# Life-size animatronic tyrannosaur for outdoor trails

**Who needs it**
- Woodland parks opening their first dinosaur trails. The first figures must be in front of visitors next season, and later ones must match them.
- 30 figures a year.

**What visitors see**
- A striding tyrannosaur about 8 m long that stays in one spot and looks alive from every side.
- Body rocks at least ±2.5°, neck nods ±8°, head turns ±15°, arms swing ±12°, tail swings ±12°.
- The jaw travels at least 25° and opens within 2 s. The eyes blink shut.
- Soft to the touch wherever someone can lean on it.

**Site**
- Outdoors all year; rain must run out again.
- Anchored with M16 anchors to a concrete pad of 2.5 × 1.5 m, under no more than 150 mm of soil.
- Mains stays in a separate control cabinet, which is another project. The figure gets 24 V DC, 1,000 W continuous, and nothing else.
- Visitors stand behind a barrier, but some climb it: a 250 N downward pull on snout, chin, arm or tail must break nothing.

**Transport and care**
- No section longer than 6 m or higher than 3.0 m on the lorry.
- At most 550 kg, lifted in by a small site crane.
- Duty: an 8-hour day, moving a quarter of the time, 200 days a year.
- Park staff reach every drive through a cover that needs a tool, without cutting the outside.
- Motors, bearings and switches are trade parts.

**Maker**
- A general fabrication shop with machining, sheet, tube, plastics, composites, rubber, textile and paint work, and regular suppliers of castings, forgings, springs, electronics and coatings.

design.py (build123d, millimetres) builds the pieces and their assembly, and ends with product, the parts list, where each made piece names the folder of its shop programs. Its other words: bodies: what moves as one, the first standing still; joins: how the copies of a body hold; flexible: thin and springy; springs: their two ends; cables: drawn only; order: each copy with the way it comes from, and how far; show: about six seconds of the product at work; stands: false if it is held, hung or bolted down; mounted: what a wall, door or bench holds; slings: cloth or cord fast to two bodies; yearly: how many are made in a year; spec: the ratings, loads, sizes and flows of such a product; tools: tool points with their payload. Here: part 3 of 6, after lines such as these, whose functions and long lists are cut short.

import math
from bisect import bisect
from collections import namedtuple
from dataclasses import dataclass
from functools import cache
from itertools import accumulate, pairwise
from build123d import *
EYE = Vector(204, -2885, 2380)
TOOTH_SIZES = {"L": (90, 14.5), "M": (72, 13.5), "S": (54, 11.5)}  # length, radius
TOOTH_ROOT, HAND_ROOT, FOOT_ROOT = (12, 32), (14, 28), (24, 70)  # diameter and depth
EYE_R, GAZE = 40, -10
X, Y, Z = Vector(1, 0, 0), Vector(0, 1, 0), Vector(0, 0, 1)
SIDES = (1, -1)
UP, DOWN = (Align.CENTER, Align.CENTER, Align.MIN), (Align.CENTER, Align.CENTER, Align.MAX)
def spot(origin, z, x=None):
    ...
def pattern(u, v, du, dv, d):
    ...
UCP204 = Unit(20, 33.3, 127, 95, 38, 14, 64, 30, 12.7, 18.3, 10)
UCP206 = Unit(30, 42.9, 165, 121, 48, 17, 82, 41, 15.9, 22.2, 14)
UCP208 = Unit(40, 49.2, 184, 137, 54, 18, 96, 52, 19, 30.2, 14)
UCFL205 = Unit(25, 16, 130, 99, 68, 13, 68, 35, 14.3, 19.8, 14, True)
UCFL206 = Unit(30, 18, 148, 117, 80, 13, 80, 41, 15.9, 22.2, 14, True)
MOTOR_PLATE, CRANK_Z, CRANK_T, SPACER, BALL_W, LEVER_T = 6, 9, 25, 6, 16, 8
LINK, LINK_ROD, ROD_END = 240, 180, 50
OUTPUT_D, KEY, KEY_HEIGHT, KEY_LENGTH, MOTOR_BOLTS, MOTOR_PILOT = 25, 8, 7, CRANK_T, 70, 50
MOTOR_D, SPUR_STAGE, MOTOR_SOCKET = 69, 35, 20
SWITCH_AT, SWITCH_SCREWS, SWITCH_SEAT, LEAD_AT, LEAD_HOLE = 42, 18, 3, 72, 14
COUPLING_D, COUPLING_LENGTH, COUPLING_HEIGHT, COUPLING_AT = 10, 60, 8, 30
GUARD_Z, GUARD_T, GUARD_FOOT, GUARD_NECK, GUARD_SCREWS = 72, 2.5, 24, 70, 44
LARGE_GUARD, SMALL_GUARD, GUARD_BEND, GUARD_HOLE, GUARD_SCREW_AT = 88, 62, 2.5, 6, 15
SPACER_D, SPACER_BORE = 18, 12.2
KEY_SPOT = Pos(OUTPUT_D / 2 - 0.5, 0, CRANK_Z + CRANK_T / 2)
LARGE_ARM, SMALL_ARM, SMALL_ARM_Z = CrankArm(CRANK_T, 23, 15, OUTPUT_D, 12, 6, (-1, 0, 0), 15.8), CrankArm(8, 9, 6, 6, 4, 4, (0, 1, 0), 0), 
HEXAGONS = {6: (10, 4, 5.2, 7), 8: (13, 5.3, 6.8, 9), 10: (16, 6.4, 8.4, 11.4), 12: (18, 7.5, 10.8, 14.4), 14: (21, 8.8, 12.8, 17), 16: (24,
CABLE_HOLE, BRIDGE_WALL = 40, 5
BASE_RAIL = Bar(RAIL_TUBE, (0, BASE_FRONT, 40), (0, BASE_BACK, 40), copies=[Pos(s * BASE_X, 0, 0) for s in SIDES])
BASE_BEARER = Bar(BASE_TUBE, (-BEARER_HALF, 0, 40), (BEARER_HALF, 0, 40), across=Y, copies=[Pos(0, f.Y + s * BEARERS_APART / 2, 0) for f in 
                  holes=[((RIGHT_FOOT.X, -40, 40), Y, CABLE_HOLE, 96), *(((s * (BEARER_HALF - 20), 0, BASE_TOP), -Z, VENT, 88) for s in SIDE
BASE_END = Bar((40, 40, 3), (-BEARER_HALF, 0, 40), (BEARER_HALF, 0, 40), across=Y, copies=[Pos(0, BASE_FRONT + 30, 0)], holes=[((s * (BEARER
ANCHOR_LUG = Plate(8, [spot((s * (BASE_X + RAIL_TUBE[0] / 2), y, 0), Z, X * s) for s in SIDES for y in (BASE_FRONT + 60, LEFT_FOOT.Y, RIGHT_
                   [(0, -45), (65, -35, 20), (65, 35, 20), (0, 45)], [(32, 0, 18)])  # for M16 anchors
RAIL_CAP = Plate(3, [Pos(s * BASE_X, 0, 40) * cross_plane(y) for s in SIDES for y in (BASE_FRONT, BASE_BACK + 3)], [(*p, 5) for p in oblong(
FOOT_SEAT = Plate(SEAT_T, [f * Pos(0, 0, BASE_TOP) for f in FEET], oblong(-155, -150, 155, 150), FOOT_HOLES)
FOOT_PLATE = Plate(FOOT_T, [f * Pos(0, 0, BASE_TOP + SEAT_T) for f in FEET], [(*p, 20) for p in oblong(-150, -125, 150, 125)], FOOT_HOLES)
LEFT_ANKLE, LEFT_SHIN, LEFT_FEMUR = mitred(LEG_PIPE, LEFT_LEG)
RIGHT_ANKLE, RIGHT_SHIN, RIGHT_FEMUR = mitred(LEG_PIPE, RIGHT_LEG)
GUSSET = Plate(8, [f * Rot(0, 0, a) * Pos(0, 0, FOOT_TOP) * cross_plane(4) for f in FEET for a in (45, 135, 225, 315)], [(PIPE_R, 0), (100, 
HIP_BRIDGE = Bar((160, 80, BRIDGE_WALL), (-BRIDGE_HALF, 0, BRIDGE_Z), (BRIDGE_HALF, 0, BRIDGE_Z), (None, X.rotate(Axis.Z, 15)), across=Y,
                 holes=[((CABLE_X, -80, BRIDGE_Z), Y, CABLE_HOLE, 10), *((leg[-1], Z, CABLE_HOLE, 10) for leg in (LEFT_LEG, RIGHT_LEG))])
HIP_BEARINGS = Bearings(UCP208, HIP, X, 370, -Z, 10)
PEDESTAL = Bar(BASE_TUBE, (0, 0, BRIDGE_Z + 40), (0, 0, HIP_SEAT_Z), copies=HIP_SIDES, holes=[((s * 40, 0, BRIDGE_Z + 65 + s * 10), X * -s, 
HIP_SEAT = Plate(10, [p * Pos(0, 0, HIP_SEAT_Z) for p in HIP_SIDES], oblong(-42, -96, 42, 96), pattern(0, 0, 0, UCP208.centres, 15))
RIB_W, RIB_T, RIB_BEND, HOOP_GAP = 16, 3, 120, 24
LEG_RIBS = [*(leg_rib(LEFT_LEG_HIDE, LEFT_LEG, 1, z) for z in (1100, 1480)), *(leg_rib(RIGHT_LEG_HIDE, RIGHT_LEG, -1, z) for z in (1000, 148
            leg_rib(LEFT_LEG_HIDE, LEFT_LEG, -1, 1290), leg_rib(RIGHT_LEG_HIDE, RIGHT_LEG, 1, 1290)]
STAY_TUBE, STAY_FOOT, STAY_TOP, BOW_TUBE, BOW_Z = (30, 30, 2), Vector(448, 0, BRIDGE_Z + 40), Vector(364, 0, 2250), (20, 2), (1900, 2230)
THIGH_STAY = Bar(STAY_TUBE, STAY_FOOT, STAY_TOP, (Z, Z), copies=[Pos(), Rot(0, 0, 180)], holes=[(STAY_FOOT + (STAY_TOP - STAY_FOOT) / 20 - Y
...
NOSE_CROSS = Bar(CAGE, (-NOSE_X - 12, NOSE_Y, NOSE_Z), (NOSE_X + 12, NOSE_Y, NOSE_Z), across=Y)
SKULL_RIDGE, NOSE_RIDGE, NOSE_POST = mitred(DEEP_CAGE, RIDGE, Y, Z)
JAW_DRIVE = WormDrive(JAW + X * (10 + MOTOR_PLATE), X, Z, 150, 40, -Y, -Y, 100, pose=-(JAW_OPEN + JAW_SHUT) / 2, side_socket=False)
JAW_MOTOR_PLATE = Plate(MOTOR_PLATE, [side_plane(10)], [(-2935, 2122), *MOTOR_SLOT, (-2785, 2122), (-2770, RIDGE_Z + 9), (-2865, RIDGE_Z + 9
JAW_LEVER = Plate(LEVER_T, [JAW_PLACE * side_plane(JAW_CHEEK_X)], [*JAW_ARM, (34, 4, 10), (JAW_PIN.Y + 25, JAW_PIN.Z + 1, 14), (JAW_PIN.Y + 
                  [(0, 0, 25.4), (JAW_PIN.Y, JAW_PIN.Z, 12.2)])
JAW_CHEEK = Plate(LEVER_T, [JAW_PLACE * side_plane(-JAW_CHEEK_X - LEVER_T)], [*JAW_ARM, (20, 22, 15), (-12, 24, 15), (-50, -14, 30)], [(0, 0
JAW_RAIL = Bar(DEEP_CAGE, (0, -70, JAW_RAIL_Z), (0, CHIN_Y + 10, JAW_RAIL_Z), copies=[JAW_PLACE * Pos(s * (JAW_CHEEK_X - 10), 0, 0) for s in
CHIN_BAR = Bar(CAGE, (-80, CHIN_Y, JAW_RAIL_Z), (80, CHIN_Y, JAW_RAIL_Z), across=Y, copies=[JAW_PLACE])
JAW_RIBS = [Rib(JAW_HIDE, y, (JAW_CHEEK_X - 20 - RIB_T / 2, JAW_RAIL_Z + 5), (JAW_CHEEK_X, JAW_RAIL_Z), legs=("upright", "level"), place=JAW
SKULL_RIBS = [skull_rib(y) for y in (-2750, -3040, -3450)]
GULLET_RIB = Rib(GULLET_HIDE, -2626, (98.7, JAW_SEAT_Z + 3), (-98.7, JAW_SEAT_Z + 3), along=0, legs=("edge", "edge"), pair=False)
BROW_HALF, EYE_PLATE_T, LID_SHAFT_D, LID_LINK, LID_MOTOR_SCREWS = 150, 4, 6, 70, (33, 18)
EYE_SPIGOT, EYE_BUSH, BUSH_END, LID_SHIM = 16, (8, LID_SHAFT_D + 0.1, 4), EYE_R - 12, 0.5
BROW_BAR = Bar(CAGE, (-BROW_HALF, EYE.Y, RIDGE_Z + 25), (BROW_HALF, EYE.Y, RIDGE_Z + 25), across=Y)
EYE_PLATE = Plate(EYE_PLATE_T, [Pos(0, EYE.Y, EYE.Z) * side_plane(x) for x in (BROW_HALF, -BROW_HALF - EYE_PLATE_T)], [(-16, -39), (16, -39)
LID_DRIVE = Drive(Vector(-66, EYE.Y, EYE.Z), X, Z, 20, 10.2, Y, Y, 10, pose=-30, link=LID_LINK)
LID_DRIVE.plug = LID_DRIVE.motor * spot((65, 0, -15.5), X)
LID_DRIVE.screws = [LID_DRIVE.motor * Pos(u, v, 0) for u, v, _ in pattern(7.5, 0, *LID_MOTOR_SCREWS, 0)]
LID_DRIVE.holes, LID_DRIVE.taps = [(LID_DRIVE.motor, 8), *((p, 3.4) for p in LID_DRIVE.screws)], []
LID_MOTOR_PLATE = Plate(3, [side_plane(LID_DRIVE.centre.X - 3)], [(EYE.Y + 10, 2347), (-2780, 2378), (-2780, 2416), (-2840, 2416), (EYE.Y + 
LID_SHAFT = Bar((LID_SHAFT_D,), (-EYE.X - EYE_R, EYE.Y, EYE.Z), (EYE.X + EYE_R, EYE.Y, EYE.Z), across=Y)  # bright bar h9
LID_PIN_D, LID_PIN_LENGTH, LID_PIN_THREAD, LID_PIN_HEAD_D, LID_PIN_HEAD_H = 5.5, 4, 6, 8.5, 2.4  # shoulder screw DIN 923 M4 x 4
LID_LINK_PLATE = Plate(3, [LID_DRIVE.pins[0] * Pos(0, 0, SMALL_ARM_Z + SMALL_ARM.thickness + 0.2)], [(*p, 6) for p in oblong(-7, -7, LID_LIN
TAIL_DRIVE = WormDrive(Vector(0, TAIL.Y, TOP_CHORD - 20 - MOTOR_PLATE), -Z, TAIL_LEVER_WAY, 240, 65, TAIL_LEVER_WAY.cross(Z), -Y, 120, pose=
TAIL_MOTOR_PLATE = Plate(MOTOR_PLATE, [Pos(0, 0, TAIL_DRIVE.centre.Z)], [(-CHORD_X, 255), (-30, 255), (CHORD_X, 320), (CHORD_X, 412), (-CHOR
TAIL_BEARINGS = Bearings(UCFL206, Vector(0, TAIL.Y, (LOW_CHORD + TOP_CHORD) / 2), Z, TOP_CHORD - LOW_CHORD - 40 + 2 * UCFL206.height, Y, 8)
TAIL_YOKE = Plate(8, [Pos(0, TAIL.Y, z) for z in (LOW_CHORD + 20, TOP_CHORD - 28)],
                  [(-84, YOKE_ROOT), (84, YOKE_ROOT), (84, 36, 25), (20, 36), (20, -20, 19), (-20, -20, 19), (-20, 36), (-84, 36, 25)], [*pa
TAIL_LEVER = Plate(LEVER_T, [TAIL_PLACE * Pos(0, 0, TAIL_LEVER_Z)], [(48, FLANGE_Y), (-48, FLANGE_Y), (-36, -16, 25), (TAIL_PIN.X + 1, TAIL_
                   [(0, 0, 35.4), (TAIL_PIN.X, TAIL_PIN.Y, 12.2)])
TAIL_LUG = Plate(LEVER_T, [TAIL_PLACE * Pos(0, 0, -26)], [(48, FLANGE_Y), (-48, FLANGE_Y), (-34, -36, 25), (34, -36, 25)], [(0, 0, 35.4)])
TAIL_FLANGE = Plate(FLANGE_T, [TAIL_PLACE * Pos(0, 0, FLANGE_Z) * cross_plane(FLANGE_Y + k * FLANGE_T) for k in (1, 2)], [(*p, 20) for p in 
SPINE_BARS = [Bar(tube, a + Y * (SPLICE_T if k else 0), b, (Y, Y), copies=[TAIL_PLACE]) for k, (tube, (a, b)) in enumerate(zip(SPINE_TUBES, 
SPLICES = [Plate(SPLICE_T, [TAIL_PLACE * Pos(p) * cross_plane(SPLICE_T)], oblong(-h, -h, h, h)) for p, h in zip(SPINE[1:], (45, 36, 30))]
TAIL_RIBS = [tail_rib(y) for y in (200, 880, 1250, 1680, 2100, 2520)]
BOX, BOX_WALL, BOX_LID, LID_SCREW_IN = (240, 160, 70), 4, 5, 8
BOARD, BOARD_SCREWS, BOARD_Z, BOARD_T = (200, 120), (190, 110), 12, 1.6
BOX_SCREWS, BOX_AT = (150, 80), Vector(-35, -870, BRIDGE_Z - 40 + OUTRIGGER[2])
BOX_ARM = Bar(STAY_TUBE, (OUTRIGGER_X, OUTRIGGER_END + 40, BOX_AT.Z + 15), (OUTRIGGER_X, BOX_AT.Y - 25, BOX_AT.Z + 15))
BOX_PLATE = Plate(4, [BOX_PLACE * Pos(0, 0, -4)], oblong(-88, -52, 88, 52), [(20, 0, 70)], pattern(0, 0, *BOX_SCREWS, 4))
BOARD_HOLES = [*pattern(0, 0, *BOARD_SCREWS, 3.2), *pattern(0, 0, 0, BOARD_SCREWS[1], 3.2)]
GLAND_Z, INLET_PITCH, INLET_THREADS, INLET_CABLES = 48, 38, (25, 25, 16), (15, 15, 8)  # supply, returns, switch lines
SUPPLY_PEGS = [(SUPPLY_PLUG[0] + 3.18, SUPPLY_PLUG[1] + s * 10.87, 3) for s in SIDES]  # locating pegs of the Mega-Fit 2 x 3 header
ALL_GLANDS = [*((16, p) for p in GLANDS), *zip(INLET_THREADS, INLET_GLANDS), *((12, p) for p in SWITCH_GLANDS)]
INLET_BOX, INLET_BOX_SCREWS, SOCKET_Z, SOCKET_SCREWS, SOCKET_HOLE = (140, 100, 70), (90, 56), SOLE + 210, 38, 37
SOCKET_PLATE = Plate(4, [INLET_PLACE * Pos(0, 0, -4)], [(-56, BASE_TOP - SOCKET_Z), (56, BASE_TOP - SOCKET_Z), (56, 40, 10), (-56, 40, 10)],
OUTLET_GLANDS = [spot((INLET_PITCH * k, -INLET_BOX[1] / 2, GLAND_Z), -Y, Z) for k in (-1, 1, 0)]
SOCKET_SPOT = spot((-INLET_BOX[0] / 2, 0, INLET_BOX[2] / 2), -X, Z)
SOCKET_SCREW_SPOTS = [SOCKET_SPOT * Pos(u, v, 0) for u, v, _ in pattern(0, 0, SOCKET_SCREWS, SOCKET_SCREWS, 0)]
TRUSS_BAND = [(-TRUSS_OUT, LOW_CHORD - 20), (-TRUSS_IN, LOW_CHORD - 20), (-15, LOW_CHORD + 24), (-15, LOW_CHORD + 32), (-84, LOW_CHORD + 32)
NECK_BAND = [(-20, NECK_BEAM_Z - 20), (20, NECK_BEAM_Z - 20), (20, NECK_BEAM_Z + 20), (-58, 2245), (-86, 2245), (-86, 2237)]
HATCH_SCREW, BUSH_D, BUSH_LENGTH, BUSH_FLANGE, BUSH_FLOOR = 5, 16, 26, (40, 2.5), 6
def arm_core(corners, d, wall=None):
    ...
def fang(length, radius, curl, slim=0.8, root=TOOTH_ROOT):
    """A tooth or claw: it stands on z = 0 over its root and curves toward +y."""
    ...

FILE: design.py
def make_medium_tooth():
    return fang(*TOOTH_SIZES["M"], 15)


def make_short_tooth():
    return fang(*TOOTH_SIZES["S"], 9)


def make_hand_claw():
    return fang(48, 17, 18, 0.9, HAND_ROOT)


def make_foot_claw():
    return fang(105, 29, 24, 1.1, FOOT_ROOT)


def make_eye():
    """The ball stands still on its stem. The lids' shaft runs free through it, and bears only in a short bush next to the lid, which a tilted stem does not bind."""
    stem = EYE.X - BROW_HALF - EYE_PLATE_T
    with BuildPart() as eye:
        Sphere(EYE_R)
        Cylinder(12, stem, align=DOWN)
        Cylinder(EYE_SPIGOT / 2, stem + EYE_PLATE_T, align=DOWN)
        Cylinder(EYE_BUSH[0] / 2 + 0.03, 4 * EYE_R, mode=Mode.SUBTRACT)
        with Locations((0, 0, BUSH_END - EYE_BUSH[2] - 2)):
            Cylinder(5, 2 * EYE_R, align=DOWN, mode=Mode.SUBTRACT)
        with Locations((0, 0, BUSH_END)):
            Cylinder(7, 20, align=UP, mode=Mode.SUBTRACT)
    return eye.part


def eyelid(radius, wall, span, start):
    """A sector of a spherical shell about z, centred on +x."""
    with BuildPart() as lid:
        with BuildSketch(Plane.XZ.rotated((0, 0, -span / 2))):
            Circle(radius + wall)
            Circle(radius, mode=Mode.SUBTRACT)
            with Locations((start, 0)):
                Rectangle(100, 100, align=Align.MIN, mode=Mode.INTERSECT)
        revolve(axis=Axis.Z, revolution_arc=span)
    return lid.part


def make_lower_eyelid():
    return eyelid(EYE_R + 0.1, 2.2, 170, 8)


def make_upper_eyelid():
    """It is glued on with a shim between hub and eye; its bore is 3 deeper than the shaft reaches, which takes up the frame's errors."""
    shell = eyelid(EYE_R + 3.3, 2.4, 180, 4)
    with BuildPart() as lid:
        add(shell)
        with Locations((0, 0, BUSH_END + LID_SHIM)):
            Cylinder(6, 17.5, align=UP)
            Cylinder(LID_SHAFT_D / 2 + 0.05, EYE_R + 3 - BUSH_END - LID_SHIM, align=UP, mode=Mode.SUBTRACT)
    return lid.part


# ---------------------------------------------------------------- pieces: steelwork


@cache
def sawn(bar):
    with BuildPart() as piece:
        with BuildSketch(Plane.XY.offset(-200)):
            if len(bar.section) == 3:
                w, h, wall = bar.section
                RectangleRounded(w, h, 2 * wall)
                RectangleRounded(w - 2 * wall, h - 2 * wall, wall, mode=Mode.SUBTRACT)
            else:
                Circle(bar.section[0] / 2)
                if len(bar.section) == 2:
                    Circle(bar.section[0] / 2 - bar.section[1], mode=Mode.SUBTRACT)
        extrude(amount=bar.length + 400)
        split(bisect_by=Plane((0, 0, 0), z_dir=bar.ends[0]), keep=Keep.TOP)
        split(bisect_by=Plane((0, 0, bar.length), z_dir=bar.ends[1]), keep=Keep.BOTTOM)
        for at, along, d, depth in bar.holes:
            with Locations(spot(at - along, along)):
                Cylinder(d / 2, depth, align=UP, mode=Mode.SUBTRACT)
        if d := bar.end_thread:
            with Locations(*(spot(*end) for end in bar.tapped_ends)):
                Cylinder(d / 2, 2 * d, align=UP, mode=Mode.SUBTRACT)
                Cylinder(0.42 * d, 2.5 * d, align=UP, mode=Mode.SUBTRACT)
    return piece.part


@cache
def profiled(plate):
    with BuildPart() as piece:
        with BuildSketch() as sketch:
            with BuildLine():
                Polyline(*(p[:2] for p in plate.outline), close=True)
            make_face()
            for u, v, *radius in plate.outline:
                fillet(sketch.vertices().sort_by_distance((u, v, 0))[0], radius[0] if radius else 2)
            for u, v, d in plate.holes + plate.taps:
                with Locations((u, v)):
                    Circle(d / 2, mode=Mode.SUBTRACT)
        extrude(amount=plate.thickness, dir=Z)
    return piece.part


@cache
def bent(rib):
    xy = lambda p: (p.real, p.imag)
    across = [(b - a) / abs(b - a) * 0.5j * RIB_T for a, b in pairwise(rib.corners)]
    with BuildPart() as piece:
        with BuildSketch():
            with BuildLine():
                for s in SIDES:
                    last = rib.corners[0] + s * across[0]
                    for (begin, end, _, _), (before, after) in zip(rib.bends, pairwise(across)):
                        straight = Line(xy(last), xy(begin + s * before))
                        last = end + s * after
                        TangentArc(straight @ 1, xy(last), tangent=straight % 1)
                    Line(xy(last), xy(rib.corners[-1] + s * across[-1]))
                for k in (0, -1):
                    Line(xy(rib.corners[k] + across[k]), xy(rib.corners[k] - across[k]))
            make_face()
        extrude(amount=RIB_W / 2, both=True)
        for tap in rib.taps:
            with Locations(tap):
                Cylinder(HATCH_SCREW / 2, 3 * RIB_T, mode=Mode.SUBTRACT)
    return piece.part


def bow(corners):
    with BuildPart() as piece:
        with BuildLine() as path:
            FilletPolyline(*((p.real, p.imag) for p in corners), radius=RIB_BEND)
        with BuildSketch(path.line ^ 0):
            Circle(BOW_TUBE[0] / 2)
            Circle(BOW_TUBE[0] / 2 - BOW_TUBE[1], mode=Mode.SUBTRACT)
        sweep(path=path.line)
    return piece.part


def shaft_sizes(bearings):
    """Diameter and half length of the body, then of the journals. The shoulders meet the bearings' inner rings."""
    unit = bearings.unit
    return unit.bore + 5, bearings.apart / 2 - unit.inward, unit.bore - 0.02, math.ceil(bearings.apart / 2 + unit.outward + 1)


def stepped_shaft(bearings):
    body, shoulder, journal, end = shaft_sizes(bearings)
    with BuildPart() as shaft:
        Cylinder(journal / 2, 2 * end)
        chamfer(shaft.edges().filter_by(GeomType.CIRCLE), 1)
        Cylinder(body / 2, 2 * shoulder)
    return shaft.part


def make_arm_sleeve():
    with BuildPart() as sleeve:
        Cylinder(SLEEVE_D / 2, SLEEVE_LENGTH, align=UP)
        Cylinder(SLEEVE_BORE / 2, SLEEVE_LENGTH, align=UP, mode=Mode.SUBTRACT)
        with Locations(*((0, 0, x - SLEEVE_X) for x in ARM_BOLTS)):
            Cylinder(3.1, 2 * SLEEVE_D, rotation=(0, 90, 0), mode=Mode.SUBTRACT)
    return sleeve.part


def ring(outer, bore, length):
    with BuildPart() as piece:
        Cylinder(outer / 2, length, align=UP)
        Cylinder(bore / 2, length, align=UP, mode=Mode.SUBTRACT)
    return piece.part


def make_spacer():
    return ring(SPACER_D, SPACER_BORE, SPACER)


def coil(spring):
    wire, length, mean = spring["wire"], spring["fitted_length"], spring["outer"] - spring["wire"]
    with BuildPart() as piece:
        with Locations((0, 0, length / 2)):
            Cylinder((mean + wire) / 2, length - 2 * mean + wire)
            Cylinder((mean - wire) / 2, length, mode=Mode.SUBTRACT)
        for z, s in ((0, 1), (length, -1)):
            r = mean / 2 - 0.1
            with BuildLine(Plane.XZ) as hook:
                ThreePointArc((r, z + s * r), (0, z), (-r, z + s * r))
                Line((-r, z + s * r), (-r, z + s * mean))
            with BuildSketch(Plane((r, 0, z + s * r))):
                Circle(wire / 2)
            sweep(path=hook.line)
        Box(2 * mean, 2 * mean, length, align=UP, mode=Mode.INTERSECT)
    return piece.part


def crank_blank(throw, arm):
    """Hub and pin boss with straight flanks between them."""
    lean = math.degrees(math.acos((arm.hub - arm.boss) / throw))
    on_hub = [Vector(arm.hub, 0).rotate(Axis.Z, s * lean) for s in SIDES]
    on_boss = [Vector(arm.boss, 0).rotate(Axis.Z, s * lean) + X * throw for s in SIDES]
    with BuildPart() as blank:
        with BuildSketch():
            with BuildLine():
                ThreePointArc(on_hub[0], (-arm.hub, 0), on_hub[1])
                Line(on_hub[1], on_boss[1])
                ThreePointArc(on_boss[1], (throw + arm.boss, 0), on_boss[0])
                Line(on_boss[0], on_hub[0])
            make_face()
        extrude(amount=arm.thickness, dir=Z)
    return blank.part


@cache
def crank(throw, arm):
    """Reamed for its shaft and tapped for its pin and its set screw. The large ones have a DIN 6885 keyway."""
    blank = crank_blank(throw, arm)
    with BuildPart() as piece:
        add(blank)
        with BuildSketch():
            Circle(arm.bore / 2)
            if arm.keyway:
                Rectangle(arm.keyway, KEY, align=(Align.MIN, Align.CENTER))
            with Locations((throw, 0)):
                Circle(arm.pin / 2)
        extrude(amount=arm.thickness, mode=Mode.SUBTRACT)
        with Locations(spot((0, 0, arm.thickness / 2), arm.screw_way)):
            Cylinder(arm.screw / 2, arm.hub + 1, align=UP, mode=Mode.SUBTRACT)
    return piece.part


def guard_cover(reach):
    """Outline and perforations of the part of a guard that lies over the crank."""
    edge, corner = reach - 4, GUARD_NECK / 2
    outline = [(edge, corner), (corner, edge), (-corner, edge), (-edge, corner), (-edge, -corner), (-corner, -edge), (corner, -edge), (edge, -corner)]
    return outline, [(22 * i, 22 * k) for i in range(-3, 4) for k in range(-3, 4) if 22 * math.hypot(i, k) < reach - 14]


@cache
def guard(reach):
    outline, holes = guard_cover(reach)
    t, top = GUARD_T, GUARD_Z + GUARD_T
    with BuildPart() as piece:
        with BuildSketch(Plane.XZ) as leg:
            Polygon((reach - 4, top), (reach - 4, GUARD_Z), (reach, GUARD_Z), (reach, 0), (reach + GUARD_FOOT, 0), (reach + GUARD_FOOT, t), (reach + t, t), (reach + t, top), align=None)
            for u, v, r in ((reach, GUARD_Z, GUARD_BEND), (reach + t, t, GUARD_BEND), (reach, 0, GUARD_BEND + t), (reach + t, top, GUARD_BEND + t)):
                fillet(leg.vertices().sort_by_distance((u, v, 0))[0], r)
        extrude(amount=GUARD_NECK / 2, both=True)
        with BuildSketch(Plane.XY.offset(GUARD_Z)):
            Polygon(*outline, align=None)
            with Locations(*holes):
                Circle(GUARD_HOLE / 2, mode=Mode.SUBTRACT)
        extrude(amount=t)
        with Locations(*((reach + GUARD_SCREW_AT, s * GUARD_SCREWS / 2, 0) for s in SIDES)):
            Cylinder(2.9, 4 * t, mode=Mode.SUBTRACT)
    return piece.part


def make_fuse_board():
    with BuildPart() as board:
        Box(*BOARD, BOARD_T, align=UP)
        for u, v, d in BOARD_HOLES + SUPPLY_PEGS:
            with Locations((u, v)):
                Hole(d / 2)
    return board.part


def make_base_rail():
    return sawn(BASE_RAIL)


def make_base_bearer():
    return sawn(BASE_BEARER)


def make_base_end():
    return sawn(BASE_END)


def make_rail_cap():
    return profiled(RAIL_CAP)


def make_anchor_lug():
    return profiled(ANCHOR_LUG)


def make_foot_seat():
    return profiled(FOOT_SEAT)


def make_socket_plate():
    return profiled(SOCKET_PLATE)


def make_hip_bridge():
    return sawn(HIP_BRIDGE)


def make_left_femur():
    return sawn(LEFT_FEMUR)


def make_right_femur():
    return sawn(RIGHT_FEMUR)


def make_left_shin():
    return sawn(LEFT_SHIN)


def make_right_shin():
    return sawn(RIGHT_SHIN)


def make_left_ankle():
    return sawn(LEFT_ANKLE)


def make_right_ankle():
    return sawn(RIGHT_ANKLE)


def make_foot_plate():
    return profiled(FOOT_PLATE)


def make_gusset():
    return profiled(GUSSET)


def make_pedestal():
    return sawn(PEDESTAL)


def make_hip_seat():
    return profiled(HIP_SEAT)


def make_front_outrigger():
    return sawn(FRONT_OUTRIGGER)


def make_rear_outrigger():
    return profiled(REAR_OUTRIGGER)


def make_body_motor_plate():
    return profiled(BODY_MOTOR_PLATE)


def make_body_motor_rib():
    return profiled(BODY_MOTOR_RIB)


def make_box_arm():
    return sawn(BOX_ARM)


def make_box_plate():
    return profiled(BOX_PLATE)


def make_body_catch():
    return sawn(BODY_CATCH)


def make_body_spring_bar():
    return sawn(BODY_SPRING_BAR)


def make_leg_hoop_a():
    return bent(LEG_RIBS[0])


def make_leg_hoop_b():
    return bent(LEG_RIBS[1])


def make_leg_hoop_c():
    return bent(LEG_RIBS[2])


def make_leg_hoop_d():
    return bent(LEG_RIBS[3])


def make_leg_hoop_e():
    return bent(LEG_RIBS[4])


def make_leg_hoop_f():
    return bent(LEG_RIBS[5])


def make_thigh_stay():
    return sawn(THIGH_STAY)


def make_thigh_bow_a():
    return bow(THIGH_BOWS[0])


def make_thigh_bow_b():
    return bow(THIGH_BOWS[1])


def make_thigh_bow_c():
    return bow(THIGH_BOWS[2])


def make_thigh_bow_d():
    return bow(THIGH_BOWS[3])


def make_chord():
    return sawn(CHORD)


def make_truss_tie():
    return sawn(TRUSS_TIE)


def make_truss_post():
    return sawn(TRUSS_POST)


def make_truss_brace():
    return sawn(TRUSS_BRACE)


def make_hip_cheek():
    return profiled(HIP_CHEEK)


def make_hip_shaft():
    return stepped_shaft(HIP_BEARINGS)


def make_neck_pad():
    return profiled(NECK_PAD)


def make_lifting_lug():
    return profiled(LIFTING_LUG)


def make_front_lifting_socket():
    return sawn(LIFTING_SOCKETS[0])


def make_rear_lifting_socket():
    return sawn(LIFTING_SOCKETS[1])


def make_body_lug():
    return profiled(BODY_LUG)


def make_chest_motor_plate():
    return profiled(CHEST_MOTOR_PLATE)


def make_chest_gusset():
    return profiled(CHEST_GUSSET)


def make_arm_hanger():
    return sawn(ARM_HANGER)


def make_arm_pad():
    return profiled(ARM_PAD)


def make_spring_lug():
    return profiled(SPRING_LUG)


def make_tail_motor_plate():
    return profiled(TAIL_MOTOR_PLATE)


def make_tail_yoke():
    return profiled(TAIL_YOKE)


def make_spring_post():
    return profiled(SPRING_POST)


def make_neck_catch():
    return sawn(NECK_CATCH)


def make_neck_spring_bar():
    return sawn(NECK_SPRING_BAR)


def make_trunk_rib_a():
    return bent(TRUNK_RIBS[0])


def make_trunk_rib_b():
    return bent(TRUNK_RIBS[1])


def make_trunk_rib_c():
    return bent(TRUNK_RIBS[2])


def make_trunk_rib_d():
    return bent(TRUNK_RIBS[3])


def make_trunk_rib_e():
    return bent(TRUNK_RIBS[4])


def make_trunk_rib_f():
    return bent(TRUNK_RIBS[5])


def make_trunk_rib_g():
    return bent(TRUNK_RIBS[6])


def make_short_strut():
    return profiled(SHORT_STRUT)


def make_long_strut():
    return profiled(LONG_STRUT)


def make_neck_post():
    return sawn(NECK_POST)


def make_neck_beam():
    return sawn(NECK_BEAM)

def make_neck_stay():
    return sawn(NECK_STAY)


def make_head_post():
    return sawn(HEAD_POST)


def make_neck_lever():
    return profiled(NECK_LEVER)


def make_neck_cheek():
    return profiled(NECK_CHEEK)


def make_neck_shaft():
    return stepped_shaft(NECK_BEARINGS)


def make_head_yoke():
    return profiled(HEAD_YOKE)


def make_head_motor_plate():
    return profiled(HEAD_MOTOR_PLATE)


def make_neck_rib_a():
    return bent(NECK_RIBS[0])


def make_neck_rib_b():
    return bent(NECK_RIBS[1])


def make_neck_rib_c():
    return bent(NECK_RIBS[2])


def make_neck_strut_a():
    return profiled(NECK_STRUTS[0])


def make_neck_strut_b():
    return profiled(NECK_STRUTS[1])


def make_neck_strut_c():
    return profiled(NECK_STRUTS[2])


def make_skull_post():
    return sawn(SKULL_POST)


def make_head_lever():
    return profiled(HEAD_LEVER)


def make_head_lug():
    return profiled(HEAD_LUG)


def make_head_shaft():
    return stepped_shaft(HEAD_BEARINGS)


def make_jaw_seat():
    return profiled(JAW_SEAT)


def make_skull_cross():
    return sawn(SKULL_CROSS)


def make_left_skull_rail():
    return sawn(LEFT_SKULL_RAIL)


def make_right_skull_rail():
    return sawn(RIGHT_SKULL_RAIL)


def make_nose_cross():
    return sawn(NOSE_CROSS)


def make_skull_ridge():
    return sawn(SKULL_RIDGE)


def make_nose_ridge():
    return sawn(NOSE_RIDGE)


def make_nose_post():
    return sawn(NOSE_POST)


def make_jaw_motor_plate():
    return profiled(JAW_MOTOR_PLATE)


def make_brow_bar():
    return sawn(BROW_BAR)


def make_eye_plate():
    return profiled(EYE_PLATE)


def make_lid_motor_plate():
    return profiled(LID_MOTOR_PLATE)


def make_skull_rib_a():
    return bent(SKULL_RIBS[0])


def make_skull_rib_b():
    return bent(SKULL_RIBS[1])


def make_skull_rib_c():
    return bent(SKULL_RIBS[2])


def make_gullet_rib():
    return bent(GULLET_RIB)


def make_chin_bar():
    return sawn(CHIN_BAR)


def make_jaw_rail():
    return sawn(JAW_RAIL)


def make_jaw_lever():
    return profiled(JAW_LEVER)


def make_jaw_cheek():
    return profiled(JAW_CHEEK)


def make_jaw_shaft():
    return stepped_shaft(JAW_BEARINGS)


def make_jaw_rib_a():
    return bent(JAW_RIBS[0])


def make_jaw_rib_b():
    return bent(JAW_RIBS[1])


def make_tail_shaft():
    return stepped_shaft(TAIL_BEARINGS)


def make_tail_lever():
    return profiled(TAIL_LEVER)


def make_tail_lug():
    return profiled(TAIL_LUG)


def make_tail_flange():
    return profiled(TAIL_FLANGE)


def make_tail_spine_a():
    return sawn(SPINE_BARS[0])


def make_tail_splice_a():
    return profiled(SPLICES[0])


def make_tail_spine_b():
    return sawn(SPINE_BARS[1])


def make_tail_splice_b():
    return profiled(SPLICES[1])


def make_tail_spine_c():
    return sawn(SPINE_BARS[2])


def make_tail_splice_c():
    return profiled(SPLICES[2])


def make_tail_spine_d():
    return sawn(SPINE_BARS[3])


def make_tail_hoop_a():
    return bent(TAIL_RIBS[0])


def make_tail_hoop_b():
    return bent(TAIL_RIBS[1])


def make_tail_hoop_c():
    return bent(TAIL_RIBS[2])


def make_tail_hoop_d():
    return bent(TAIL_RIBS[3])


def make_tail_hoop_e():
    return bent(TAIL_RIBS[4])


def make_tail_hoop_f():
    return bent(TAIL_RIBS[5])


def make_arm_shaft():
    return sawn(ARM_SHAFT)


def make_arm_lever():
    return profiled(ARM_LEVER)


def make_left_arm_core():
    return arm_core(LEFT_CORE, *CORE_TUBE)


def make_right_arm_core():
    return arm_core(RIGHT_CORE, *CORE_TUBE)


def make_short_crank():
    return crank(BODY_DRIVE.crank, LARGE_ARM)


def make_long_crank():
    return crank(NECK_DRIVE.crank, LARGE_ARM)


def make_jaw_crank():
    return crank(JAW_DRIVE.crank, LARGE_ARM)


def make_large_guard():
    return guard(LARGE_GUARD)


def make_small_guard():
    return guard(SMALL_GUARD)


def make_body_spring():
    return coil(BODY_SPRING)


def make_neck_spring():
    return coil(NECK_SPRING)


def make_spring_keeper():
    return profiled(SPRING_KEEPER)


def make_lid_shaft():
    return sawn(LID_SHAFT)


def make_lid_crank():
    return crank(LID_DRIVE.crank, SMALL_ARM)


def make_lid_lever():
    return crank(LID_DRIVE.lever, SMALL_ARM)


def make_lid_link():
    return profiled(LID_LINK_PLATE)


# ---------------------------------------------------------------- pieces: bought


@cache
def housing(unit):
    wide = unit.outward - 9
    with BuildPart() as piece:
        if unit.flanged:
            with BuildSketch(Plane.XY.offset(-unit.height)):
                SlotOverall(unit.length, unit.length - unit.centres)
                Polygon(*((s * u, s * v) for s in SIDES for u, v in ((unit.centres / 2 + 5, -14), (unit.centres / 2 + 5, 14), (12, unit.width / 2 - 3), (-12, unit.width / 2 - 3))), align=None)
            extrude(amount=unit.foot)
            with Locations((0, 0, wide)):
                Cylinder(unit.housing / 2, unit.height + wide, align=DOWN)
        else:
            with Locations((0, unit.foot / 2 - unit.height, 0)):
                Box(unit.length, unit.foot, unit.width)
            with BuildSketch():
                Circle(unit.housing / 2)
                Rectangle(unit.housing - 4, unit.height, align=(Align.CENTER, Align.MAX))
            extrude(amount=wide, both=True)
        with Locations(*((s * unit.centres / 2, 0, 0) for s in SIDES)):
            Cylinder(unit.bolt / 2 + 1, 3 * unit.height, rotation=(0 if unit.flanged else 90, 0, 0), mode=Mode.SUBTRACT)
        Cylinder(unit.ring / 2 + 0.05, 100, mode=Mode.SUBTRACT)
        Cylinder(unit.ring / 2 + 5.05, 10.1, mode=Mode.SUBTRACT)
    return piece.part


@cache
def inner_ring(unit):
    with BuildPart() as piece:
        with Locations((0, 0, -unit.inward)):
            Cylinder(unit.ring / 2, unit.inward + unit.outward, align=UP)
        Cylinder(unit.ring / 2 + 5, 10)
        Cylinder(unit.bore / 2, 100, mode=Mode.SUBTRACT)
        with Locations(spot((0, 0, unit.outward - 4.5), Y)):
            Cylinder(3, unit.ring, align=UP, mode=Mode.SUBTRACT)
    return piece.part


@cache
def gearmotor(drive):
    """Worm gearbox with a pilot and four M8 holes in its face, a spur stage, the motor and its keyed socket."""
    face, box = -MOTOR_PLATE, drive.box
    with BuildPart() as piece:
        with BuildSketch(Plane.XY.offset(face)):
            with Locations((0, (box.wide - box.long) / 2)):
                RectangleRounded(box.long, box.wide, 10)
        extrude(amount=-box.deep)
        with Locations((0, 0, face)):
            Cylinder(MOTOR_PILOT / 2, 3, align=UP)
            Cylinder(box.centres - 2, box.deep + 6, align=DOWN)
            Cylinder(22, box.deep + 6 + box.clutch, align=DOWN)
        for d, start, stop in ((58, box.long / 2, box.long / 2 + SPUR_STAGE), (MOTOR_D, box.long / 2 + SPUR_STAGE, drive.end)):
            with Locations(spot((start, *drive.worm), X)):
                Cylinder(d / 2, stop - start, align=UP)
        with Locations(drive.socket):
            Cylinder(13, 2 * MOTOR_SOCKET)
        with Locations((0, 0, face)):
            with GridLocations(MOTOR_BOLTS, MOTOR_BOLTS, 2, 2):
                Cylinder(4, 18, align=DOWN, mode=Mode.SUBTRACT)
        with Locations((0, 0, -60.05)):
            Cylinder(16.05, 70, align=UP, mode=Mode.SUBTRACT)
        with Locations((0, 0, drive.worm[1])):
            Cylinder(box.centres - 9.95, 16.1, mode=Mode.SUBTRACT)
    return piece.part


@cache
def gearmotor_output(drive):
    """Worm wheel and output shaft, with its keyseat."""
    with BuildPart() as piece:
        with Locations((0, 0, CRANK_Z)):
            Cylinder(OUTPUT_D / 2 - 0.01, CRANK_T + 2, align=UP)
            chamfer(piece.edges().sort_by(Axis.Z)[-1], 0.5)
            Cylinder(16, CRANK_Z + 60, align=DOWN)
        with Locations((0, 0, drive.worm[1])):
            Cylinder(drive.box.centres - 10, 16)
        with Locations(KEY_SPOT):
            Box(KEY_HEIGHT, KEY, KEY_LENGTH, mode=Mode.SUBTRACT)
    return piece.part


def make_key():
    with BuildPart() as key:
        Box(KEY_HEIGHT, KEY, KEY_LENGTH)
    return key.part


def make_eyelid_gearmotor():
    with BuildPart() as piece:
        with Locations((8, 0, -3)):
            Box(46, 32, 25, align=DOWN)
        with Locations(spot((31, 0, -15.5), X)):
            Cylinder(12, 34, align=UP)
        with Locations((7.5, 0, -3)):
            with GridLocations(*LID_MOTOR_SCREWS, 2, 2):
                Cylinder(1.5, 8, align=DOWN, mode=Mode.SUBTRACT)
        Cylinder(3.05, 20.05, align=DOWN, mode=Mode.SUBTRACT)
        with Locations((0, 0, -15)):
            Cylinder(9.05, 5.1, mode=Mode.SUBTRACT)
    return piece.part


def make_eyelid_motor_shaft():
    with BuildPart() as piece:
        with Locations((0, 0, -20)):
            Cylinder(LID_SHAFT_D / 2 - 0.01, 31.5, align=UP)
        with Locations((0, 0, -15)):
            Cylinder(9, 5)
        with Locations((0, 3.5, 2)):
            Box(8, 2, 12, align=UP, mode=Mode.SUBTRACT)
    return piece.part


def make_rod_end():
    with BuildPart() as piece:
        Cylinder(16, 12)
        with Locations(spot((13, 0, 0), X, Y)):
            Box(17, 11, 10, align=UP)
        with Locations(spot((ROD_END, 0, 0), -X)):
            Cylinder(9, 30, align=UP)
            Cylinder(6, 24, align=UP, mode=Mode.SUBTRACT)
        Sphere(11.15, mode=Mode.SUBTRACT)
    return piece.part


def make_rod_end_ball():
    with BuildPart() as ball:
        Sphere(11.1)
        Box(30, 30, BALL_W, mode=Mode.INTERSECT)
        Cylinder(6.01, 30, mode=Mode.SUBTRACT)
    return ball.part


def make_home_switch():
    """It senses the crank, which passes 3 above it."""
    with BuildPart() as piece:
        Box(16, 30, CRANK_Z - 3, align=UP)
        with Locations((0, 0, CRANK_Z - 3)):
            with GridLocations(0, SWITCH_SCREWS, 1, 2):
                CounterBoreHole(1.7, 3.1, CRANK_Z - 3 - SWITCH_SEAT)
    return piece.part


def make_switch_coupling():
    """The M8 plug of a home switch in the socket of its lead, and the clip that holds them on the gearbox."""
    with BuildPart() as piece:
        Cylinder(COUPLING_D / 2, COUPLING_LENGTH, align=DOWN)
        with Locations((0, 0, -COUPLING_LENGTH / 3)):
            Box(20, 2 * COUPLING_HEIGHT, 20)
    return piece.part


@cache
def hex_bolt(d, length):
    flats, head = HEXAGONS[d][:2]
    with BuildPart() as bolt:
        with BuildSketch():
            RegularPolygon(flats / 2, 6, major_radius=False)
        extrude(amount=head)
        Cylinder(d / 2, length, align=DOWN)
    return bolt.part


@cache
def hex_nut(d, thin=False):
    flats, _, high, collar = HEXAGONS[d]
    with BuildPart() as nut:
        with BuildSketch():
            RegularPolygon(flats / 2, 6, major_radius=False)
        extrude(amount=d / 2 if thin else high)
        if not thin:
            Cylinder(0.45 * flats, collar, align=UP)
        Cylinder(d / 2, collar, align=UP, mode=Mode.SUBTRACT)
    return nut.part


@cache
def socket_screw(d, length, head=True):
    """A cap screw, or without its head a set screw."""
    with BuildPart() as screw:
        Cylinder(d / 2, length, align=DOWN)
        if head:
            Cylinder(0.75 * d + 0.5, d, align=UP)
        with BuildSketch(Plane.XY.offset(d * head)):
            RegularPolygon(d * (0.4 if head else 0.25), 6, major_radius=False)
        extrude(amount=-d * 0.45, mode=Mode.SUBTRACT)
    return screw.part


def make_link_rod():
    with BuildPart() as rod:
        Cylinder(6, LINK_ROD, align=DOWN)
    return rod.part


def make_shoulder_screw():
    with BuildPart() as screw:
        Cylinder(SMALL_ARM.pin / 2, LID_PIN_THREAD, align=DOWN)
        Cylinder(LID_PIN_D / 2, LID_PIN_LENGTH, align=UP)
        with Locations((0, 0, LID_PIN_LENGTH)):
            Cylinder(LID_PIN_HEAD_D / 2, LID_PIN_HEAD_H, align=UP)
    return screw.part


@cache
def gland(thread, cable):
    with BuildPart() as piece:
        with BuildSketch():
            RegularPolygon((thread + 3) / 2, 6, major_radius=False)
        extrude(amount=3.5)
        Cylinder(thread / 2, 8, align=DOWN)
        Cylinder(0.475 * thread, 13 + 0.75 * thread, align=UP)
        with Locations((0, 0, 5.5)):
            Cylinder(0.56 * (thread + 3), thread + 1, align=UP)
        Hole(cable / 2 + 0.25)
    return piece.part


def disc(d, thickness):
    with BuildPart() as piece:
        Cylinder(d / 2, thickness, align=UP)
    return piece.part


def grommet(hole):
    with BuildPart() as piece:
        Cylinder(hole / 2 + 3, 2, align=UP)
        Cylinder(hole / 2, 8, align=DOWN)
        Cylinder(hole / 2 - 2, 20, mode=Mode.SUBTRACT)
    return piece.part


def make_grommet():
    return grommet(CABLE_HOLE)


def make_lead_grommet():
    return grommet(LEAD_HOLE)


def cable_tie(corners):
    with BuildPart() as tie:
        with BuildSketch():
            Polygon(*corners, align=None)
            offset(amount=1.5)
            Polygon(*corners, align=None, mode=Mode.SUBTRACT)
        extrude(amount=7.6)
    return tie.part


def lid_screws(size):
    return [Pos(u, v, size[2]) for u, v, _ in pattern(0, 0, size[0] - 2 * LID_SCREW_IN, size[1] - 2 * LID_SCREW_IN, 0)]


def enclosure(size, floor_screws, wall_holes):
    """A box with a post in each corner for its lid's screws."""
    long, wide, high = size
    with BuildPart() as box:
        Box(long, wide, high, align=UP)
        with Locations((0, 0, BOX_WALL)):
            Box(long - 2 * BOX_WALL, wide - 2 * BOX_WALL, high, align=UP, mode=Mode.SUBTRACT)
        with Locations(*lid_screws(size)):
            Box(12, 12, high, align=DOWN)
            Cylinder(2, 14, align=DOWN, mode=Mode.SUBTRACT)
        with GridLocations(*floor_screws, 2, 2):
            Cylinder(2.25, 3 * BOX_WALL, mode=Mode.SUBTRACT)
        for d, place in wall_holes:
            with Locations(place):
                Cylinder(d / 2, 3 * BOX_WALL, mode=Mode.SUBTRACT)
    return box.part


def enclosure_lid(size):
    with BuildPart() as lid:
        Box(*size[:2], BOX_LID, align=UP)
        with Locations(*lid_screws(size)):
            Cylinder(2.25, size[2], align=DOWN, mode=Mode.SUBTRACT)
    return lid.part


def make_junction_box():
    shell = enclosure(BOX, BOX_SCREWS, ALL_GLANDS)
    with BuildPart() as box:
        add(shell)
        with Locations(*((u, v, BOARD_Z) for u, v, _ in BOARD_HOLES)):
            Cylinder(3.5, BOARD_Z, align=DOWN)
            Cylinder(1.5, 8, align=DOWN, mode=Mode.SUBTRACT)
    return box.part


def make_junction_box_lid():
    return enclosure_lid(BOX)


def make_inlet_box():
    return enclosure(INLET_BOX, INLET_BOX_SCREWS, [*zip(INLET_THREADS, OUTLET_GLANDS), (SOCKET_HOLE, SOCKET_SPOT), *((4, p) for p in SOCKET_SCREW_SPOTS)])


def make_inlet_box_lid():
    return enclosure_lid(INLET_BOX)


def make_base_socket():
    with BuildPart() as socket:
        Box(50, 50, 4, align=UP)
        with Locations((0, 0, -24)):
            Cylinder(18, 46, align=UP)
        with BuildSketch(Plane.XY.offset(22)):
            Circle(15)
            with Locations((0, 14)):
                Rectangle(4, 4, mode=Mode.SUBTRACT)  # the key
        extrude(amount=-14, mode=Mode.SUBTRACT)
        with GridLocations(SOCKET_SCREWS, SOCKET_SCREWS, 2, 2):
            Cylinder(2.25, 12, mode=Mode.SUBTRACT)
    return socket.part


def make_bolt_m16x45():
    return hex_bolt(16, 45)


def make_lock_nut_m16():
    return hex_nut(16)


def make_bolt_m12x40():
    return hex_bolt(12, 40)


def make_lock_nut_m12():
    return hex_nut(12)


def make_bolt_m6x35():
    return hex_bolt(6, 35)


def make_lock_nut_m6():
    return hex_nut(6)


def make_ucp208_housing():
    return housing(UCP208)


def make_ucp208_insert():
    return inner_ring(UCP208)


def make_set_screw_m6x6():
    return socket_screw(6, 6, head=False)


def make_bolt_m14x50():
    return hex_bolt(14, 50)


def make_lock_nut_m14():
    return hex_nut(14)


def make_ucp206_housing():
    return housing(UCP206)


def make_ucp206_insert():
    return inner_ring(UCP206)


def make_ucfl205_housing():
    return housing(UCFL205)


def make_ucfl205_insert():
    return inner_ring(UCFL205)


def make_bolt_m14x40():
    return hex_bolt(14, 40)


def make_ucp204_housing():
    return housing(UCP204)


def make_ucp204_insert():
    return inner_ring(UCP204)


def make_bolt_m10x35():
    return hex_bolt(10, 35)


def make_lock_nut_m10():
    return hex_nut(10)


def make_ucfl206_housing():
    return housing(UCFL206)


def make_ucfl206_insert():
    return inner_ring(UCFL206)


def make_body_gearmotor():
    return gearmotor(BODY_DRIVE)


def make_neck_gearmotor():
    return gearmotor(NECK_DRIVE)


def make_head_gearmotor():
    return gearmotor(HEAD_DRIVE)


def make_jaw_gearmotor():
    return gearmotor(JAW_DRIVE)


def make_arm_gearmotor():
    return gearmotor(ARM_DRIVE)


def make_tail_gearmotor():
    return gearmotor(TAIL_DRIVE)


def make_body_motor_shaft():
    return gearmotor_output(BODY_DRIVE)


def make_neck_motor_shaft():
    return gearmotor_output(NECK_DRIVE)


def make_head_motor_shaft():
    return gearmotor_output(HEAD_DRIVE)


def make_jaw_motor_shaft():
    return gearmotor_output(JAW_DRIVE)


def make_arm_motor_shaft():
    return gearmotor_output(ARM_DRIVE)


def make_tail_motor_shaft():
    return gearmotor_output(TAIL_DRIVE)


def make_bolt_m8x20():
    return hex_bolt(8, 20)


def make_set_screw_m6x10():
    return socket_screw(6, 10, head=False)


def make_thin_nut_m12():
    return hex_nut(12, thin=True)


def make_bolt_m12x50():
    return hex_bolt(12, 50)


def make_screw_m5x8():
    return socket_screw(5, 8)


def make_bolt_m8x16():
    return hex_bolt(8, 16)


def make_buffer():
    return disc(BUFFER_D, BUFFER_T)


def make_trunk_cable_tie():
    return cable_tie(TRUSS_BAND)


def make_neck_cable_tie():
    return cable_tie(NECK_BAND)


def make_hatch_bush():
    """Its flange bears the foam, and the screw's head lies deep inside it."""
    with BuildPart() as bush:
        Cylinder(BUSH_D / 2, BUSH_LENGTH, align=UP)
        with Locations((0, 0, BUSH_LENGTH)):
            Cylinder(BUSH_FLANGE[0] / 2, BUSH_FLANGE[1], align=UP)
        with Locations((0, 0, BUSH_LENGTH + BUSH_FLANGE[1])):
            CounterBoreHole(HATCH_SCREW / 2 + 0.4, 5, BUSH_LENGTH + BUSH_FLANGE[1] - BUSH_FLOOR)
    return bush.part


def make_screw_m5x12():
    return socket_screw(HATCH_SCREW, 12)


def make_lifting_plug():
    with BuildPart() as plug:
        Cylinder(LIFTING_THREAD / 2, 12, align=DOWN)
        Cylinder(LIFTING_D / 2 - 1, PLUG_HEAD, align=UP)
        with BuildSketch(Plane.XY.offset(PLUG_HEAD)):
            RegularPolygon(4, 6, major_radius=False)
        extrude(amount=-6, mode=Mode.SUBTRACT)
    return plug.part


def make_eye_bush():
    return ring(*EYE_BUSH)


def make_screw_m3x8():
    return socket_screw(3, 8)


def make_set_screw_m4x6():
    return socket_screw(4, 6, head=False)


def make_sealing_washer():
    return ring(11, 4.1, 2)


def make_gland_m12():
    return gland(12, 3)


def make_screw_m4x10():
    return socket_screw(4, 10)


def make_gland_m16():
    return gland(16, 10)


def make_gland_m25():
    return gland(25, 15)


def make_screw_m4x16():
    return socket_screw(4, 16)


def make_screw_m4x8():
    return socket_screw(4, 8)


def placed(piece, places):
    return [place * piece for place in places]


if __name__ == "__main__":
    assembly = Compound(children=[
        *placed(make_base_rail(), BASE_RAIL.places),  # Base rail
        *placed(make_base_bearer(), BASE_BEARER.places),  # Base bearer
        BASE_END.places[0] * make_base_end(),  # Base end-1
        *placed(make_rail_cap(), RAIL_CAP.places),  # Rail cap
        *placed(make_anchor_lug(), ANCHOR_LUG.places),  # Anchor lug
        *placed(make_foot_seat(), FOOT_SEAT.places),  # Foot seat
        SOCKET_PLATE.places[0] * make_socket_plate(),  # Socket plate-1
        HIP_BRIDGE.places[0] * make_hip_bridge(),  # Hip bridge-1
        LEFT_FEMUR.places[0] * make_left_femur(),  # Left femur-1
        RIGHT_FEMUR.places[0] * make_right_femur(),  # Right femur-1
        LEFT_SHIN.places[0] * make_left_shin(),  # Left shin-1
        RIGHT_SHIN.places[0] * make_right_shin(),  # Right shin-1
        LEFT_ANKLE.places[0] * make_left_ankle(),  # Left ankle-1
        RIGHT_ANKLE.places[0] * make_right_ankle(),  # Right ankle-1
        *placed(make_foot_plate(), FOOT_PLATE.places),  # Foot plate
        *placed(make_gusset(), GUSSET.places),  # Gusset
        *placed(make_pedestal(), PEDESTAL.places),  # Pedestal
        *placed(make_hip_seat(), HIP_SEAT.places),  # Hip seat
        FRONT_OUTRIGGER.places[0] * make_front_outrigger(),  # Front outrigger-1
        *placed(make_rear_outrigger(), REAR_OUTRIGGER.places),  # Rear outrigger
        BODY_MOTOR_PLATE.places[0] * make_body_motor_plate(),  # Body motor plate-1
        *placed(make_body_motor_rib(), BODY_MOTOR_RIB.places),  # Body motor rib
        BOX_ARM.places[0] * make_box_arm(),  # Box arm-1
        BOX_PLATE.places[0] * make_box_plate(),  # Box plate-1
        BODY_CATCH.places[0] * make_body_catch(),  # Body catch-1
        BODY_SPRING_BAR.places[0] * make_body_spring_bar(),  # Body spring bar-1
        LEG_RIBS[0].places[0] * make_leg_hoop_a(),  # Leg hoop A-1
        LEG_RIBS[1].places[0] * make_leg_hoop_b(),  # Leg hoop B-1
        LEG_RIBS[2].places[0] * make_leg_hoop_c(),  # Leg hoop C-1
        LEG_RIBS[3].places[0] * make_leg_hoop_d(),  # Leg hoop D-1
        LEG_RIBS[4].places[0] * make_leg_hoop_e(),  # Leg hoop E-1
        LEG_RIBS[5].places[0] * make_leg_hoop_f(),  # Leg hoop F-1
        *placed(make_thigh_stay(), THIGH_STAY.places),  # Thigh stay
        Pos(0, 0, BOW_Z[0]) * make_thigh_bow_a(),  # Thigh bow A-1
        Pos(0, 0, BOW_Z[1]) * make_thigh_bow_b(),  # Thigh bow B-1
        Pos(0, 0, BOW_Z[0]) * make_thigh_bow_c(),  # Thigh bow C-1
        Pos(0, 0, BOW_Z[1]) * make_thigh_bow_d(),  # Thigh bow D-1
        *placed(make_chord(), CHORD.places),  # Chord

        *placed(make_truss_tie(), TRUSS_TIE.places),  # Truss tie
        *placed(make_truss_post(), TRUSS_POST.places),  # Truss post
        *placed(make_truss_brace(), TRUSS_BRACE.places),  # Truss brace
        *placed(make_hip_cheek(), HIP_CHEEK.places),  # Hip cheek
        HIP_BEARINGS.shaft * make_hip_shaft(),  # Hip shaft-1
        *placed(make_neck_pad(), NECK_PAD.places),  # Neck pad
        *placed(make_lifting_lug(), LIFTING_LUG.places),  # Lifting lug
        LIFTING_SOCKETS[0].places[0] * make_front_lifting_socket(),  # Front lifting socket-1
        LIFTING_SOCKETS[1].places[0] * make_rear_lifting_socket(),  # Rear lifting socket-1
        BODY_LUG.places[0] * make_body_lug(),  # Body lug-1
        CHEST_MOTOR_PLATE.places[0] * make_chest_motor_plate(),  # Chest motor plate-1
        *placed(make_chest_gusset(), CHEST_GUSSET.places),  # Chest gusset
        *placed(make_arm_hanger(), ARM_HANGER.places),  # Arm hanger
        *placed(make_arm_pad(), ARM_PAD.places),  # Arm pad
        *placed(make_spring_lug(), SPRING_LUG.places),  # Spring lug
        TAIL_MOTOR_PLATE.places[0] * make_tail_motor_plate(),  # Tail motor plate-1
        *placed(make_tail_yoke(), TAIL_YOKE.places),  # Tail yoke
        *placed(make_spring_post(), SPRING_POST.places),  # Spring post
        NECK_CATCH.places[0] * make_neck_catch(),  # Neck catch-1
        BODY_SPRING_BAR.places[1] * make_body_spring_bar(),  # Body spring bar-2
        NECK_SPRING_BAR.places[0] * make_neck_spring_bar(),  # Neck spring bar-1
        *placed(make_trunk_rib_a(), TRUNK_RIBS[0].places),  # Trunk rib A
        *placed(make_trunk_rib_b(), TRUNK_RIBS[1].places),  # Trunk rib B
        *placed(make_trunk_rib_c(), TRUNK_RIBS[2].places),  # Trunk rib C
        *placed(make_trunk_rib_d(), TRUNK_RIBS[3].places),  # Trunk rib D
        *placed(make_trunk_rib_e(), TRUNK_RIBS[4].places),  # Trunk rib E
        *placed(make_trunk_rib_f(), TRUNK_RIBS[5].places),  # Trunk rib F
        *placed(make_trunk_rib_g(), TRUNK_RIBS[6].places),  # Trunk rib G
        *placed(make_short_strut(), SHORT_STRUT.places),  # Short strut
        *placed(make_long_strut(), LONG_STRUT.places),  # Long strut
        NECK_POST.places[0] * make_neck_post(),  # Neck post-1
        NECK_BEAM.places[0] * make_neck_beam(),  # Neck beam-1
        NECK_STAY.places[0] * make_neck_stay(),  # Neck stay-1
        HEAD_POST.places[0] * make_head_post(),  # Head post-1
        NECK_LEVER.places[0] * make_neck_lever(),  # Neck lever-1
        NECK_CHEEK.places[0] * make_neck_cheek(),  # Neck cheek-1
        NECK_BEARINGS.shaft * make_neck_shaft(),  # Neck shaft-1
        NECK_SPRING_BAR.places[1] * make_neck_spring_bar(),  # Neck spring bar-2
        *placed(make_head_yoke(), HEAD_YOKE.places),  # Head yoke
        HEAD_MOTOR_PLATE.places[0] * make_head_motor_plate(),  # Head motor plate-1
        *placed(make_neck_rib_a(), NECK_RIBS[0].places),  # Neck rib A
        *placed(make_neck_rib_b(), NECK_RIBS[1].places),  # Neck rib B
        *placed(make_neck_rib_c(), NECK_RIBS[2].places),  # Neck rib C
        NECK_STRUTS[0].places[0] * make_neck_strut_a(),  # Neck strut A-1
        NECK_STRUTS[1].places[0] * make_neck_strut_b(),  # Neck strut B-1
        NECK_STRUTS[2].places[0] * make_neck_strut_c(),  # Neck strut C-1
        SKULL_POST.places[0] * make_skull_post(),  # Skull post-1
        HEAD_LEVER.places[0] * make_head_lever(),  # Head lever-1
        HEAD_LUG.places[0] * make_head_lug(),  # Head lug-1
        HEAD_BEARINGS.shaft * make_head_shaft(),  # Head shaft-1
        JAW_SEAT.places[0] * make_jaw_seat(),  # Jaw seat-1
        SKULL_CROSS.places[0] * make_skull_cross(),  # Skull cross-1
        LEFT_SKULL_RAIL.places[0] * make_left_skull_rail(),  # Left skull rail-1
        RIGHT_SKULL_RAIL.places[0] * make_right_skull_rail(),  # Right skull rail-1
        NOSE_CROSS.places[0] * make_nose_cross(),  # Nose cross-1
        SKULL_RIDGE.places[0] * make_skull_ridge(),  # Skull ridge-1
        NOSE_RIDGE.places[0] * make_nose_ridge(),  # Nose ridge-1
        NOSE_POST.places[0] * make_nose_post(),  # Nose post-1
        JAW_MOTOR_PLATE.places[0] * make_jaw_motor_plate(),  # Jaw motor plate-1
        BROW_BAR.places[0] * make_brow_bar(),  # Brow bar-1
        *placed(make_eye_plate(), EYE_PLATE.places),  # Eye plate
        LID_MOTOR_PLATE.places[0] * make_lid_motor_plate(),  # Lid motor plate-1
        *placed(make_skull_rib_a(), SKULL_RIBS[0].places),  # Skull rib A
        *placed(make_skull_rib_b(), SKULL_RIBS[1].places),  # Skull rib B
        *placed(make_skull_rib_c(), SKULL_RIBS[2].places),  # Skull rib C
        GULLET_RIB.places[0] * make_gullet_rib(),  # Gullet rib-1
        CHIN_BAR.places[0] * make_chin_bar(),  # Chin bar-1
        *placed(make_jaw_rail(), JAW_RAIL.places),  # Jaw rail
        JAW_LEVER.places[0] * make_jaw_lever(),  # Jaw lever-1
        JAW_CHEEK.places[0] * make_jaw_cheek(),  # Jaw cheek-1
        JAW_BEARINGS.shaft * make_jaw_shaft(),  # Jaw shaft-1
        *placed(make_jaw_rib_a(), JAW_RIBS[0].places),  # Jaw rib A
        *placed(make_jaw_rib_b(), JAW_RIBS[1].places),  # Jaw rib B
        TAIL_BEARINGS.shaft * make_tail_shaft(),  # Tail shaft-1
        TAIL_LEVER.places[0] * make_tail_lever(),  # Tail lever-1
        TAIL_LUG.places[0] * make_tail_lug(),  # Tail lug-1
        TAIL_FLANGE.places[0] * make_tail_flange(),  # Tail flange-1
        TAIL_FLANGE.places[1] * make_tail_flange(),  # Tail flange-2
        SPINE_BARS[0].places[0] * make_tail_spine_a(),  # Tail spine A-1
        SPLICES[0].places[0] * make_tail_splice_a(),  # Tail splice A-1
        SPINE_BARS[1].places[0] * make_tail_spine_b(),  # Tail spine B-1
        SPLICES[1].places[0] * make_tail_splice_b(),  # Tail splice B-1
        SPINE_BARS[2].places[0] * make_tail_spine_c(),  # Tail spine C-1
        SPLICES[2].places[0] * make_tail_splice_c(),  # Tail splice C-1
        SPINE_BARS[3].places[0] * make_tail_spine_d(),  # Tail spine D-1
        TAIL_RIBS[0].places[0] * make_tail_hoop_a(),  # Tail hoop A-1
        TAIL_RIBS[1].places[0] * make_tail_hoop_b(),  # Tail hoop B-1
